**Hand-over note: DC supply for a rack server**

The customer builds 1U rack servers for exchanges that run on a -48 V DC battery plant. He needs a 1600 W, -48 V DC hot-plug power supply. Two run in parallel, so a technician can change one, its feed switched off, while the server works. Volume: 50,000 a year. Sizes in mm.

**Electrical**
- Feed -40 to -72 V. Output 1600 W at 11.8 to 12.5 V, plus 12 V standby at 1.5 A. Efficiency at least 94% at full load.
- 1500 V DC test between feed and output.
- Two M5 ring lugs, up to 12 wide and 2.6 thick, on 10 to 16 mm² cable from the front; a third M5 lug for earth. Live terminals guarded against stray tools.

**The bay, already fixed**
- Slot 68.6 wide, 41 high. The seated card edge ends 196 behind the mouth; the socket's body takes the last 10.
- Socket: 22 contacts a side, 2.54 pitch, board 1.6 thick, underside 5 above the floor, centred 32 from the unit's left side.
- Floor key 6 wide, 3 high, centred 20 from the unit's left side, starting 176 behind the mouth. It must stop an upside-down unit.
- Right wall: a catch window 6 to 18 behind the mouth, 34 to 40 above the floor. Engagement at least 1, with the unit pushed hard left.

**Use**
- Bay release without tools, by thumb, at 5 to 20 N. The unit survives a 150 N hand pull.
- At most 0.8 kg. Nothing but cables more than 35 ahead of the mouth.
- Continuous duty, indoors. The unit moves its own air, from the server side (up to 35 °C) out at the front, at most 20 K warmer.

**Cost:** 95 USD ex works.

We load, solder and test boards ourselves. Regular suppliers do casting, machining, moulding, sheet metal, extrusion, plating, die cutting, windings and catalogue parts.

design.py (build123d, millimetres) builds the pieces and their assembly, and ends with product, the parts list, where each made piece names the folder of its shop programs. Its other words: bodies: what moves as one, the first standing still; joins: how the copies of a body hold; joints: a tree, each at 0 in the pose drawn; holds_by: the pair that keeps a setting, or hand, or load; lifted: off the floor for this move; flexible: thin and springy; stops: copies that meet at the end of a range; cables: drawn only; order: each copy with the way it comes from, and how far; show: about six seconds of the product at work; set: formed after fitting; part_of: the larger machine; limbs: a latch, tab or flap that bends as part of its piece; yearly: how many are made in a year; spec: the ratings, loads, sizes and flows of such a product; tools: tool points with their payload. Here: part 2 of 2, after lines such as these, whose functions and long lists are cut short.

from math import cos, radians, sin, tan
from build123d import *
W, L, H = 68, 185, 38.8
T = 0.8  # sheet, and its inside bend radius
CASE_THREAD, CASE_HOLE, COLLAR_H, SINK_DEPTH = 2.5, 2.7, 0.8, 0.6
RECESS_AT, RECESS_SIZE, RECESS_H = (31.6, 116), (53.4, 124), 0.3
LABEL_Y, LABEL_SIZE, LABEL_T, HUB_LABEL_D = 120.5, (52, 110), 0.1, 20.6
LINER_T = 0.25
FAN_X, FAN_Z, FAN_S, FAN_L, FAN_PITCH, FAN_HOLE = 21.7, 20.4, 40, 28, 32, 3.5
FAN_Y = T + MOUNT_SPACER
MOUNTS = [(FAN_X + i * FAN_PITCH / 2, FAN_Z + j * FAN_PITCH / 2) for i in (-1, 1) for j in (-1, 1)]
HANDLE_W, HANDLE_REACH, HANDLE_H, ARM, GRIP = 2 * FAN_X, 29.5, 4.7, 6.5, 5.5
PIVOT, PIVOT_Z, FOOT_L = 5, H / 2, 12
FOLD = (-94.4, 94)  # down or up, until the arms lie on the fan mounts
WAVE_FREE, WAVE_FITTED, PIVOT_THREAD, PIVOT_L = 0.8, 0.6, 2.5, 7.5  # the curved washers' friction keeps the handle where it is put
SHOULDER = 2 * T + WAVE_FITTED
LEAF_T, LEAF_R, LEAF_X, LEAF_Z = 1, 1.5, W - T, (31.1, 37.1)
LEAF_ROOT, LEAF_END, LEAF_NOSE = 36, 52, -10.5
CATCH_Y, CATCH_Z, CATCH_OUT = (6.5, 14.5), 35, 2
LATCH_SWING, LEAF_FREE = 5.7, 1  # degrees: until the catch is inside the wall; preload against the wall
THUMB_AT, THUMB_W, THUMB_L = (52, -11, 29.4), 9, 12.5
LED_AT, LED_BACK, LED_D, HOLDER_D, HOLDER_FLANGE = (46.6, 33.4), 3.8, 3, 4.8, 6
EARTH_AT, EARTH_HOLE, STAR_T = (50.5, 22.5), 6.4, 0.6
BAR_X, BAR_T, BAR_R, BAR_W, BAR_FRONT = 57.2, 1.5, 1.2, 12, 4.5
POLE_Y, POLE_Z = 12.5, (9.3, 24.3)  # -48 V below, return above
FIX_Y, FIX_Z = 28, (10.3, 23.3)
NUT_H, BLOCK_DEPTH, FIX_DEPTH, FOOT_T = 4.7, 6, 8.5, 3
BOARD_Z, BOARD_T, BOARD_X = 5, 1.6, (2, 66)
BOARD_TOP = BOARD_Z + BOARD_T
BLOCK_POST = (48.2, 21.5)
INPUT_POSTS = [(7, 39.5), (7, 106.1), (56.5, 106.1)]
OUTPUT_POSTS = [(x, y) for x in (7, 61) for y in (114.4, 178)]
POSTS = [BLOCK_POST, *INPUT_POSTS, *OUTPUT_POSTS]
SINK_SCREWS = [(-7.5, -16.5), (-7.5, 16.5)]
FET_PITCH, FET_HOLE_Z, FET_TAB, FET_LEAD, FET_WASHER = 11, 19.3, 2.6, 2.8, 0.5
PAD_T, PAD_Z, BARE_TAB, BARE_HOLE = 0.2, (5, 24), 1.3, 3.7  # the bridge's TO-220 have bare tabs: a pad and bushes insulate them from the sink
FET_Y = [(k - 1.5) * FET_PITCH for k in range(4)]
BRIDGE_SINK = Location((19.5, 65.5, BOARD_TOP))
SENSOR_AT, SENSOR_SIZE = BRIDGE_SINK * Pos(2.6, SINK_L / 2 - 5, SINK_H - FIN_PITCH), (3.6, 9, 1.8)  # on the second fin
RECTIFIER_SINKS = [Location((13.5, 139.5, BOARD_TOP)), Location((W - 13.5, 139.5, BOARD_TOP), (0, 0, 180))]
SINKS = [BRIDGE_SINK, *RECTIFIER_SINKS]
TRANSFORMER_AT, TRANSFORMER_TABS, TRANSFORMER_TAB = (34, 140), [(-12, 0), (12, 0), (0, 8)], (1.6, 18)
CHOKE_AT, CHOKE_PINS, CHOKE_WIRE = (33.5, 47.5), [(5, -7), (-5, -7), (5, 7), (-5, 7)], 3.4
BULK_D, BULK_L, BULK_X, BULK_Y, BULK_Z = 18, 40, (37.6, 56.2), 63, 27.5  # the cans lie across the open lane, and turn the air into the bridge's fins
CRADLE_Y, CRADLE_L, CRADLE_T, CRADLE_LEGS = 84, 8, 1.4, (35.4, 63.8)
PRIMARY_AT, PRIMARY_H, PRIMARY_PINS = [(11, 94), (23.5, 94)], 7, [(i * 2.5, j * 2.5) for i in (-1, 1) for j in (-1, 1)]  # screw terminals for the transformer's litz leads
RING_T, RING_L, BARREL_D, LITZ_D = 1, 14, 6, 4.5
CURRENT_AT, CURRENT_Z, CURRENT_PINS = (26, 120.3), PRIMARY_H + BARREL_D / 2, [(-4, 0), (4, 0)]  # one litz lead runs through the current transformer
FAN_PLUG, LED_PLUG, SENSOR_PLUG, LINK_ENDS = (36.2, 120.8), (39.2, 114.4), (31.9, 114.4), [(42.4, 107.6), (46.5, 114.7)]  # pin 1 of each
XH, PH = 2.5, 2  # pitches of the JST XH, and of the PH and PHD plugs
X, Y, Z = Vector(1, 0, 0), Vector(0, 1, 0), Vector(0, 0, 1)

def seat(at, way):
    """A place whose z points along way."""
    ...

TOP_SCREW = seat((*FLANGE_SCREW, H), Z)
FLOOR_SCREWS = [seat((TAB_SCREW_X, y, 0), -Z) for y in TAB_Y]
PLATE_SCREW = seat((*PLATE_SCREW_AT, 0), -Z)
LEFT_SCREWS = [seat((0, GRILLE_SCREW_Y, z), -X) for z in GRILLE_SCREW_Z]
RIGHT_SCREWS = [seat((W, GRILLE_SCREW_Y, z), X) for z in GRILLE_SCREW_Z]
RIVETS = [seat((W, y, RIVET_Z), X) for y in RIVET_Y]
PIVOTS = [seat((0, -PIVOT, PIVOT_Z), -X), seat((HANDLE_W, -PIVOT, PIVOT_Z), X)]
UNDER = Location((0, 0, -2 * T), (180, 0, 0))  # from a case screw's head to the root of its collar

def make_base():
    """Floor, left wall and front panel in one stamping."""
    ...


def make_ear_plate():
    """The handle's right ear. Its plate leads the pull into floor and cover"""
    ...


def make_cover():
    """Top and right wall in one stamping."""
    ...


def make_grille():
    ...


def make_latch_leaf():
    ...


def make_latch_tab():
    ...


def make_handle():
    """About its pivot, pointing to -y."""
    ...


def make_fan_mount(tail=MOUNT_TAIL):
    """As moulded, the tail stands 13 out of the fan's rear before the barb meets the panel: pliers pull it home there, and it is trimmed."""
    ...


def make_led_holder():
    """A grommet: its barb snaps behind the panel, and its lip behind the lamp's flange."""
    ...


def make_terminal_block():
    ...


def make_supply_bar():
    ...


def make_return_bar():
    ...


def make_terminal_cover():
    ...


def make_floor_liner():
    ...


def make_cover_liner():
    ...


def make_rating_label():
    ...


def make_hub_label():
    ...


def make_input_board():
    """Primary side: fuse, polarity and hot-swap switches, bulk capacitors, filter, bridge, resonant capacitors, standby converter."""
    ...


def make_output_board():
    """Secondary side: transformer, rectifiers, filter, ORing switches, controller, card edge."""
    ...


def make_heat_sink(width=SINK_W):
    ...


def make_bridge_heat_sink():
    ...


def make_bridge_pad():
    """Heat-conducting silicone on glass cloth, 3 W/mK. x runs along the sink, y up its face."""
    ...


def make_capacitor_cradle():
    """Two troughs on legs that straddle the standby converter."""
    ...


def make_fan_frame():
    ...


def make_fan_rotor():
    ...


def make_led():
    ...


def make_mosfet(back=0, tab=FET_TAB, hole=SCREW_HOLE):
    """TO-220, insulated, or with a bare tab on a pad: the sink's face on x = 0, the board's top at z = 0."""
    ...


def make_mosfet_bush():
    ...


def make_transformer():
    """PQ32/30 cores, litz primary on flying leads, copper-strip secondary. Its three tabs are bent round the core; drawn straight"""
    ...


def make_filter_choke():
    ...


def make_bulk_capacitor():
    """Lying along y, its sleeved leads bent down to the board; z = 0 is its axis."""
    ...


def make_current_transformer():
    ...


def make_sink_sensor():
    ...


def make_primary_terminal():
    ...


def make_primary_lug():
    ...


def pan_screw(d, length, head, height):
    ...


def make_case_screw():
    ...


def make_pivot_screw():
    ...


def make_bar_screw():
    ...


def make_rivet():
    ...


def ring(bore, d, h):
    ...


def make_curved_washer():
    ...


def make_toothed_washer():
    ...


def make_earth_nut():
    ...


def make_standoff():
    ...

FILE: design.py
def make_terminal_nut():
    with BuildPart() as nut:
        with BuildSketch():
            RegularPolygon(4, 6, major_radius=False)
            Circle(2.5, mode=Mode.SUBTRACT)
        extrude(amount=NUT_H)
    return nut.part


if __name__ == "__main__":
    fan = Location((FAN_X, FAN_Y, FAN_Z), (-90, 0, 0))
    pad, lug = BAR_X + BAR_T, BOARD_TOP + PRIMARY_H
    mosfet, sink, mount, case_screw, post = make_mosfet(), make_heat_sink(), make_fan_mount(), make_case_screw(), make_standoff()

    m3x5, m3x6, m3x8 = (pan_screw(3, length, 5.6, 2.4) for length in (5, 6, 8))
    assembly = Compound(children=[
        Location() * make_base(),  # Base-1
        Location() * make_cover(),  # Cover-1
        Location() * make_grille(),  # Grille-1
        Location() * make_ear_plate(),  # Ear plate-1
        *[place * case_screw for place in (*LEFT_SCREWS, *RIGHT_SCREWS, *FLOOR_SCREWS, TOP_SCREW, PLATE_SCREW)],  # Case screw
        Location((*RECESS_AT, H - T - RECESS_H - LINER_T)) * make_cover_liner(),  # Cover liner-1
        Location((0, 0, T)) * make_floor_liner(),  # Floor liner-1
        Location((RECESS_AT[0], LABEL_Y, H - RECESS_H)) * make_rating_label(),  # Rating label-1
        seat((FAN_X, 0, FAN_Z), -Y) * make_hub_label(),  # Hub label-1
        fan * make_fan_frame(),  # Fan frame-1
        fan * make_fan_rotor(),  # Fan rotor-1
        *[seat((x, 0, z), Y) * mount for x, z in MOUNTS],  # Fan mount
        Location((FAN_X, -PIVOT, PIVOT_Z)) * make_handle(),  # Handle-1
        *[place * make_pivot_screw() for place in PIVOTS],  # Pivot screw
        *[place * Pos(0, 0, -2 * T - WAVE_FREE) * make_curved_washer() for place in PIVOTS],  # Curved washer
        Location() * make_latch_leaf(),  # Latch leaf-1
        Location(THUMB_AT) * make_latch_tab(),  # Latch tab-1
        *[place * make_rivet() for place in RIVETS],  # Rivet
        Location((LED_AT[0], 0, LED_AT[1]), (-90, 0, 0)) * make_led_holder(),  # LED holder-1
        Location((LED_AT[0], LED_BACK, LED_AT[1]), (90, 0, 0)) * make_led(),  # LED-1
        seat((EARTH_AT[0], T, EARTH_AT[1]), Y) * make_earth_nut(),  # Earth nut-1
        seat((EARTH_AT[0], 0, EARTH_AT[1]), -Y) * make_toothed_washer(),  # Toothed washer-1
        Location((EARTH_AT[0], -STAR_T, EARTH_AT[1]), (90, 0, 55)) * pan_screw(5, 6, 9.5, 3.7),  # Earth screw-1
        Location() * make_terminal_block(),  # Terminal block-1
        Location() * make_supply_bar(),  # Supply bar-1
        Location() * make_return_bar(),  # Return bar-1
        *[Location((BAR_X - NUT_H, POLE_Y, z), (0, 90, 0)) * make_terminal_nut() for z in POLE_Z],  # Terminal nut
        *[seat((pad, POLE_Y, z), X) * ring(5.3, 10, 1.2) for z in POLE_Z],  # Terminal washer
        *[seat((pad + 1.2, POLE_Y, z), X) * pan_screw(5, 10, 9, 3.3) for z in POLE_Z],  # Terminal screw
        *[seat((pad, FIX_Y, z), X) * make_bar_screw() for z in FIX_Z],  # Bar screw
        Location() * make_terminal_cover(),  # Terminal cover-1
        *[Location((x, y, 0)) * post for x, y in POSTS],  # Standoff
        Location((0, 0, BOARD_Z)) * make_input_board(),  # Input board-1
        Location((0, 0, BOARD_Z)) * make_output_board(),  # Output board-1
        *[Location((x, y, BOARD_TOP)) * m3x5 for x, y in INPUT_POSTS + OUTPUT_POSTS],  # Board screw
        Location((*BLOCK_POST, BOARD_TOP + FOOT_T)) * m3x8,  # Block screw-1
        BRIDGE_SINK * make_bridge_heat_sink(),  # Bridge heat sink-1
        *[place * sink for place in RECTIFIER_SINKS],  # Heat sink
        SENSOR_AT * make_sink_sensor(),  # Sink sensor-1
        *[place * seat((*p, -BOARD_T), -Z) * m3x6 for place in SINKS for p in SINK_SCREWS],  # Sink screw
        BRIDGE_SINK * Plane.YZ.location * make_bridge_pad(),  # Bridge pad-1
        *[BRIDGE_SINK * Pos(0, y) * make_mosfet(PAD_T, BARE_TAB, BARE_HOLE) for y in FET_Y],  # Bridge MOSFET
        *[BRIDGE_SINK * seat((0, y, FET_HOLE_Z), X) * make_mosfet_bush() for y in FET_Y],  # MOSFET bush
        *[place * Pos(0, y) * mosfet for place in RECTIFIER_SINKS for y in FET_Y],  # Rectifier MOSFET
        *[place * seat((FET_TAB, y, FET_HOLE_Z), X) * ring(3.1, 6, FET_WASHER) for place in SINKS for y in FET_Y],  # MOSFET washer
        *[place * seat((FET_TAB + FET_WASHER, y, FET_HOLE_Z), X) * m3x8 for place in SINKS for y in FET_Y],  # MOSFET screw
        Location((*TRANSFORMER_AT, BOARD_TOP)) * make_transformer(),  # Transformer-1
        Location((*CHOKE_AT, BOARD_TOP)) * make_filter_choke(),  # Filter choke-1
        Location((0, CRADLE_Y, 0)) * make_capacitor_cradle(),  # Capacitor cradle-1
        *[Location((x, BULK_Y, BULK_Z)) * make_bulk_capacitor() for x in BULK_X],  # Bulk capacitor
        Location((*CURRENT_AT, BOARD_TOP)) * make_current_transformer(),  # Current transformer-1
        *[Location((x, y, BOARD_TOP)) * make_primary_terminal() for x, y in PRIMARY_AT],  # Primary terminal
        *[Location((x, y, lug)) * make_primary_lug() for x, y in PRIMARY_AT],  # Primary lug
        *[Location((x, y, lug + RING_T)) * ring(4.3, 9, 1) for x, y in PRIMARY_AT],  # Lug washer
        *[Location((x, y, lug + RING_T + 1)) * pan_screw(4, 6, 8, 3.1) for x, y in PRIMARY_AT],  # Lug screw
    ])


def made(name, material, finish, **more):
    return {name: {"folder": name.lower().replace(" ", "_"), "material": material, "finish": finish, **more}}


def thread(male, d, pitch, z0, z1):
    return {"male": male, "d": d, "pitch": pitch, "from": [0, 0, z0], "to": [0, 0, z1]}


def collars(*screws):
    """The tapped collars under these case screws."""
    return [{"male": False, "d": CASE_THREAD, "pitch": 0.45, "from": (s * Pos(0, 0, -T)).position, "to": (s * UNDER * Pos(0, 0, COLLAR_H)).position} for s in screws]


def copies(name, first, last):
    return [f"{name}-{k}" for k in range(first, last + 1)]


def put(names, way, travel):
    return {"put": names if isinstance(names, list) else [names], "from": way, "travel": travel}


def sink_group(k, sink, *layers):
    """Each transistor is laid on thermal paste or on the pad, and screwed down with 0.5 Nm."""
    fixings = [copies(name, 4 * k - 3, 4 * k) for name in ("MOSFET washer", "MOSFET screw")]
    return {"group": f"sink {k}", "steps": [{"put": [sink]}, *[put(names, X if k < 3 else -X, 15) for names in (*layers, *fixings)]]}


def wire(d, colour, *points):
    ways = [Vector(q) - Vector(p) for p, q in zip((points[0], *points), (*points[1:], points[-1]))]
    return {"d": d, "finish": f"{colour} plastic", "through": [["case", p, way.normalized()] for p, way in zip(points, ways)]}


def lead(colour, start, end, lane):
    """A signal lead that runs back in the valley between the bulk capacitors, and drops on to its header pin."""
    return wire(1, colour, start, (start[0], start[1] + 4, start[2]), (lane, 40, 35.5), (lane, BULK_Y, 35.5), (lane, BULK_Y + BULK_L, 35.5), (*end, 26), (*end, BOARD_TOP + 4))


def link(k):
    """One of the ten wires of the plug-in link between the boards."""
    row = k % 2
    near, far = [(x + PH * (k // 2), y - PH * row) for x, y in LINK_ENDS]
    return wire(1, "black", (*near, BOARD_TOP + 4), (*near, BOARD_TOP + 10 + 4 * row), (*far, BOARD_TOP + 14 - 4 * row), (*far, BOARD_TOP + 4))


STEEL = "galvanised steel DX51D"
FAN = "fan 40 x 40 x 28 12 V 28 W 35 CFM 1470 Pa, four leads"
BRIDGE, RECTIFIERS = copies("Bridge MOSFET", 1, 4), copies("Rectifier MOSFET", 1, 8)
CANS, TERMINALS = copies("Bulk capacitor", 1, 2), copies("Primary terminal", 1, 2)
COLOURS = ("black", "red", "yellow", "blue")
LITZ_Z, CORE_Y = BOARD_TOP + CURRENT_Z, TRANSFORMER_AT[1] - 16
BARRELS = [[(x, y + RING_L * k, LITZ_Z) for k in (0.6, 1)] for x, y in PRIMARY_AT]
SENSOR_END = (SENSOR_AT * Pos(0, SENSOR_SIZE[1] / 2, SENSOR_SIZE[2] / 2)).position

product = {
    "name": "1600 W -48 V DC hot-plug power supply",
    "yearly": 50000,
    "part_of": "rack server",
    "pieces": {
        **made("Base", STEEL, "zinc steel", threads=collars(TOP_SCREW)),
        **made("Cover", STEEL, "zinc steel", threads=collars(*FLOOR_SCREWS)),
        **made("Grille", STEEL, "zinc steel", threads=collars(*LEFT_SCREWS, *RIGHT_SCREWS)),
        **made("Ear plate", STEEL, "zinc steel", threads=collars(PLATE_SCREW)),
        **made("Latch leaf", "stainless steel 420", "stainless steel"),  # formed soft, then hardened and tempered
        **made("Latch tab", "PC-ABS V0", "#b5303f plastic"),
        **made("Handle", "PA6-GF30", "black plastic"),
        **made("Fan mount", "rubber EPDM", "#303032 rubber"),
        **made("LED holder", "TPE", "#38363a plastic"),
        **made("Terminal block", "PBT-GF30 V0", "black plastic"),
        **made("Supply bar", "copper", "tin"),
        **made("Return bar", "copper", "tin"),
        **made("Terminal cover", "PC V0", "clear"),
        **made("Floor liner", "PC V0", "white plastic"),
        **made("Cover liner", "PC V0", "white plastic"),
        **made("Rating label", "PET", "white plastic"),
        **made("Hub label", "PET", "#a9c4b8 plastic"),

        **made("Input board", "FR4", "green plastic"),
        **made("Output board", "FR4", "green plastic"),
        **made("Heat sink", "aluminium 6063-T6", "aluminium"),
        **made("Bridge heat sink", "aluminium 6063-T6", "aluminium"),
        **made("Bridge pad", "silicone", "#8c8f94 rubber"),
        **made("Capacitor cradle", "PBT-GF30 V0", "black plastic"),
        "Fan frame": {"bought": FAN, "material": "PBT-GF30 V0", "finish": "black plastic", "grams": 29},
        "Fan rotor": {"bought": FAN, "material": "PBT-GF30 V0", "finish": "black plastic", "grams": 20},
        "LED": {"bought": "LED 3", "finish": "#2f9a4a plastic"},
        "Bridge MOSFET": {"bought": "MOSFET 150 V 2.9 mohm, TO-220, 11 W", "material": "epoxy", "finish": "black plastic", "grams": 2},  # the mean of the four at a 72 V feed
        "MOSFET bush": {"bought": "insulating bush M3 for TO-220, flange 6 x 1.1, shank 3.6 x 1.3", "material": "PPS-GF40", "finish": "black plastic"},

        "Rectifier MOSFET": {"bought": "MOSFET 40 V 1.4 mohm, insulated TO-220, 3 W", "material": "epoxy", "finish": "black plastic", "grams": 2},
        "Transformer": {"bought": "transformer PQ32/30 4:1:1, magnetising 2.4 uH, leakage 0.47 uH, 18 W loss", "material": "ferrite and copper", "finish": "#d9b92c plastic", "grams": 95},
        "Filter choke": {"bought": "common-mode choke 2 x 100 uH 45 A, leakage 0.3 uH, 2 W loss", "material": "ferrite and copper", "finish": "copper", "grams": 32},
        "Bulk capacitor": {"bought": "electrolytic capacitor 1200 uF 100 V 105 C, 18 x 40", "material": "aluminium", "finish": "#3a2a22 plastic", "grams": 15},
        "Current transformer": {"bought": "current transformer 1:500, 60 A, 500 kHz", "material": "ferrite and copper", "finish": "black plastic", "grams": 3},
        "Sink sensor": {"bought": "NTC thermistor 10k, flat body, insulated for 1500 V, two leads", "material": "epoxy", "finish": "black plastic"},
        "Primary terminal": {"bought": "solder-in screw terminal M4, 7 x 7, 60 A", "material": "brass", "finish": "tin", "threads": [thread(False, 4, 0.7, PRIMARY_H, 1)]},
        "Primary lug": {"bought": "ring lug M4, for litz of 10 mm2", "material": "copper", "finish": "tin"},
        "Lug washer": {"bought": "conical spring washer M4, DIN 6796, 4.3 x 9 x 1", "material": "spring steel", "finish": "zinc steel"},
        "Lug screw": {"bought": "ISO7045 M4x6"},
        "Case screw": {"bought": "countersunk screw M2.5 x 3, small head 3.9 x 0.7, cross recess", "material": "steel", "finish": "zinc steel", "threads": [thread(True, CASE_THREAD, 0.45, -0.7, -3)]},
        "Pivot screw": {"bought": "thread-forming shoulder screw 2.5 x 7.5, shoulder 3.5 x 1.4, flat head", "material": "steel", "finish": "zinc steel", "threads": [thread(True, PIVOT_THREAD, -1, -SHOULDER, -PIVOT_L)]},
        "Curved washer": {"bought": "curved spring washer M3.5, DIN 137 A", "material": "spring steel", "finish": "zinc steel", "flexible": True},
        "Rivet": {"bought": "countersunk rivet 2 x 3", "material": "steel", "finish": "zinc steel", "set": True},
        "Standoff": {"bought": "self-clinching standoff M3 x 5 for 0.8 sheet", "material": "steel", "finish": "zinc steel", "threads": [thread(False, 3, 0.5, BOARD_Z, 0)]},
        "Earth nut": {"bought": "self-clinching nut M5 for 0.8 sheet", "material": "steel", "finish": "zinc steel", "threads": [thread(False, 5, 0.8, 2, -0.75)]},
        "Toothed washer": {"bought": "toothed lock washer M5, DIN 6797 A", "material": "spring steel", "finish": "zinc steel"},

        "MOSFET washer": {"bought": "conical spring washer M3, 3.1 x 6 x 0.5", "material": "spring steel", "finish": "zinc steel"},
        "Earth screw": {"bought": "ISO7045 M5x6", "finish": "chrome"},
        "Terminal screw": {"bought": "pan head screw M5 x 10, JIS B 1111, head 9 x 3.3, cross recess", "material": "steel", "finish": "chrome", "threads": [thread(True, 5, 0.8, 0, -10)]},
        "Terminal washer": {"bought": "conical spring washer M5, 5.3 x 10 x 1.2", "material": "spring steel", "finish": "zinc steel"},
        "Terminal nut": {"bought": "ISO4032 M5"},
        "Bar screw": {"bought": "TAPPING 2.9x9.5"},
        "Board screw": {"bought": "ISO7045 M3x5"},  # case, board, block and sink screws come with a locking patch
        "Block screw": {"bought": "ISO7045 M3x8"},
        "Sink screw": {"bought": "ISO7045 M3x6"},
        "MOSFET screw": {"bought": "ISO7045 M3x8"},
    },
    "bodies": {"case": ["Base-1"], "handle": ["Handle-1", *copies("Pivot screw", 1, 2), *copies("Curved washer", 1, 2)], "rotor": ["Fan rotor-1"]},
    "joins": [
        *[[name, "Base-1", "press"] for name in ("Earth nut-1", *copies("Standoff", 1, len(POSTS)))],  # self-clinched: the sheet flows into their grooves
        *[[name, other, "snap"] for name in copies("Fan mount", 1, 4) for other in ("Base-1", "Fan frame-1")],
        ["LED holder-1", "Base-1", "snap"], ["LED-1", "LED holder-1", "snap"], ["Latch tab-1", "Latch leaf-1", "overmould"], ["Terminal cover-1", "Terminal block-1", "snap"],
        *[[name, "Latch leaf-1", "stake"] for name in copies("Rivet", 1, 2)],
        ["Floor liner-1", "Base-1", "glue"], ["Hub label-1", "Base-1", "glue"], ["Cover liner-1", "Cover-1", "glue"], ["Rating label-1", "Cover-1", "glue"],
        *[[name, "Input board-1", "solder"] for name in ("Supply bar-1", "Return bar-1", "Filter choke-1", *CANS, *TERMINALS, *BRIDGE)],
        *[[name, "Output board-1", "solder"] for name in ("Transformer-1", "Current transformer-1", *RECTIFIERS)],
        *[[name, "Capacitor cradle-1", "glue"] for name in ("Input board-1", *CANS)], ["Sink sensor-1", "Bridge heat sink-1", "glue"],
    ],
    "joints": [
        {"name": "fold", "type": "hinge", "on": "case", "moves": "handle", "at": [FAN_X, -PIVOT, PIVOT_Z], "axis": -X, "range": FOLD, "holds_by": ["Curved washer-1", "Base-1"],
         "lifted": True},  # the second washer presses on the ear plate likewise
        {"name": "fan", "type": "hinge", "on": "case", "moves": "rotor", "at": [FAN_X, FAN_Y, FAN_Z], "axis": Y},
    ],
    "limbs": [{"name": "latch", "of": "Latch leaf-1", "box": [[40, -30, 25], [W + 5, LEAF_ROOT - 1, H]], "at": [LEAF_X - LEAF_T / 2, LEAF_ROOT, sum(LEAF_Z) / 2], "axis": -Z,
               "range": [0, LATCH_SWING], "with": ["Latch tab-1"]}],
    "stops": [{"joint": "fold", "at": FOLD[0], "between": ["Handle-1", "Fan mount-1"]}, {"joint": "fold", "at": FOLD[1], "between": ["Handle-1", "Fan mount-2"]},
              {"joint": "latch", "at": LATCH_SWING, "between": ["latch", "Base-1"]}],
    "cables": [
        *[lead(colour, (FAN_X + 15 + k, FAN_Y + FAN_L, FAN_Z + 11), (FAN_PLUG[0] + XH * k, FAN_PLUG[1]), 44.1 + 1.1 * k) for k, colour in enumerate(COLOURS)],
        *[lead(colour, (LED_AT[0] + 1.27 * (2 * k - 1), LED_BACK + 4, LED_AT[1]), (LED_PLUG[0] + PH * k, LED_PLUG[1]), 48.5 + 1.1 * k) for k, colour in enumerate(("black", "green"))],
        *[wire(1, "black", tuple(SENSOR_END + X * (k - 0.5)), tuple(SENSOR_END + X * (k - 0.5) + Y * 16), *[(SENSOR_PLUG[0] + PH * k, SENSOR_PLUG[1], z) for z in (26, BOARD_TOP + 4)]) for k in (0, 1)],
        *[link(k) for k in range(10)],
        wire(LITZ_D, "white", *BARRELS[0], (14, 112.5, 21), (22, 116, 28), (CURRENT_AT[0], CORE_Y, 28)),
        wire(LITZ_D, "white", *BARRELS[1], (CURRENT_AT[0], CURRENT_AT[1] - 4, LITZ_Z), (CURRENT_AT[0], CORE_Y, LITZ_Z)),
    ],
    "order": [
        {"put": ["Base-1"]}, put("Ear plate-1", Y, 12), put("Case screw-8", -Z, 10),
        put(copies("Standoff", 1, len(POSTS)), -Z, 10), put("Earth nut-1", Y, 10), put("Floor liner-1", Z, 8),
        put(["Fan frame-1", "Fan rotor-1"], Z, 45), put(copies("Fan mount", 1, 4), -Y, 35),
        put("LED holder-1", -Y, 10), put("LED-1", Y, 12),
        {"group": "terminals", "steps": [{"put": ["Terminal block-1"]}, put(copies("Terminal nut", 1, 2), X, 15), put("Supply bar-1", -Z, 20), put("Return bar-1", Z, 20),
                                         put(copies("Bar screw", 1, 2), X, 15)]},
        sink_group(1, "Bridge heat sink-1", "Bridge pad-1", BRIDGE, copies("MOSFET bush", 1, 4)),
        {"group": "input", "steps": [{"put": ["Input board-1"]}, put("@sink 1", Z, 15), put(copies("Sink screw", 1, 2), -Z, 10), put("Sink sensor-1", X, 6),
                                     put(["Filter choke-1", *TERMINALS], Z, 35), put("@terminals", Z, 15), put("Capacitor cradle-1", Z, 25), put(CANS, Z, 35)]},
        {"put": ["@input"], "path": [[0, 0, 3.2], [0, 15, 0], [0, 0, 40]]},
        sink_group(2, "Heat sink-1", RECTIFIERS[:4]), sink_group(3, "Heat sink-2", RECTIFIERS[4:]),
        {"group": "output", "steps": [{"put": ["Output board-1"]}, put("@sink 2", Z, 15), put("@sink 3", Z, 15), put(copies("Sink screw", 3, 6), -Z, 10),
                                      put(["Transformer-1", "Current transformer-1"], Z, 35)]},
        put("@output", Z, 40), put(["Block screw-1", *copies("Board screw", 1, len(POSTS) - 1)], Z, 40),
        *[put(copies(name, 1, 2), Z, 30) for name in ("Primary lug", "Lug washer", "Lug screw")],  # then link, fan, lamp and sensor are plugged in
        put("Grille-1", Y, 15), put(copies("Case screw", 1, 2), -X, 10),
        {"group": "lid", "steps": [{"put": ["Cover-1"]}, put("Cover liner-1", -Z, 10), put(["Latch leaf-1", "Latch tab-1"], -X, 15), put(copies("Rivet", 1, 2), X, 10)]},
        put("@lid", X, 75), put(copies("Case screw", 3, 4), X, 10), put(copies("Case screw", 5, 6), -Z, 10), put("Case screw-7", Z, 10),
        {"group": "handle", "steps": [{"put": ["Handle-1"]}, put("Curved washer-1", -X, 5), put("Curved washer-2", X, 5)]},
        put("Hub label-1", -Y, 10), put("@handle", -Y, 20), put("Pivot screw-1", -X, 12), put("Pivot screw-2", X, 12),
        put("Toothed washer-1", -Y, 4), put("Earth screw-1", -Y, 6),
        *[put(copies(name, 1, 2), X, 20) for name in ("Terminal washer", "Terminal screw")],
        put("Terminal cover-1", X, 15), put("Rating label-1", Z, 10),
    ],
    "show": [{"light": True, "seconds": 0.5}, {"move": {"fan": 1440}, "seconds": 2, "steady": True}, {"move": {"fold": FOLD[1]}, "seconds": 1}, {"move": {"fold": 0}, "seconds": 1},
             {"move": {"latch": LATCH_SWING}, "seconds": 0.8}, {"move": {"latch": 0}, "seconds": 0.7}],
    "spec": {
        "size": [W + CATCH_OUT, 225.3, 40.4], "grams": 700,
        "volts": 48, "watts": 1600,  # the feed may lie anywhere from -40 to -72 V
        "mates": [["Base-1", "fan 40 seat"], ["Fan frame-1", "fan 40"]],
        "swap": {"pull": [0, -1, 0], "grip": "Handle-1", "release": "latch", "tools": False},  # the bay takes no tool, but changing the three lugs over takes a screwdriver
        "air": {"in": [0, 1, 0], "watts": 120, "rise": 13},  # the loss at a 40 V feed, with the fan's own
        "amps": {"Supply bar-1": 43, "Return bar-1": 43},
        "live": {"Supply bar-1": 72},  # the terminal opening is open to the front, where the lugs enter; the feed is switched off for a swap
        "loads": [{"on": "Handle-1", "newtons": 150, "way": [0, -1, 0], "at": [FAN_X, GRIP - HANDLE_REACH, PIVOT_Z]}],
    },
}
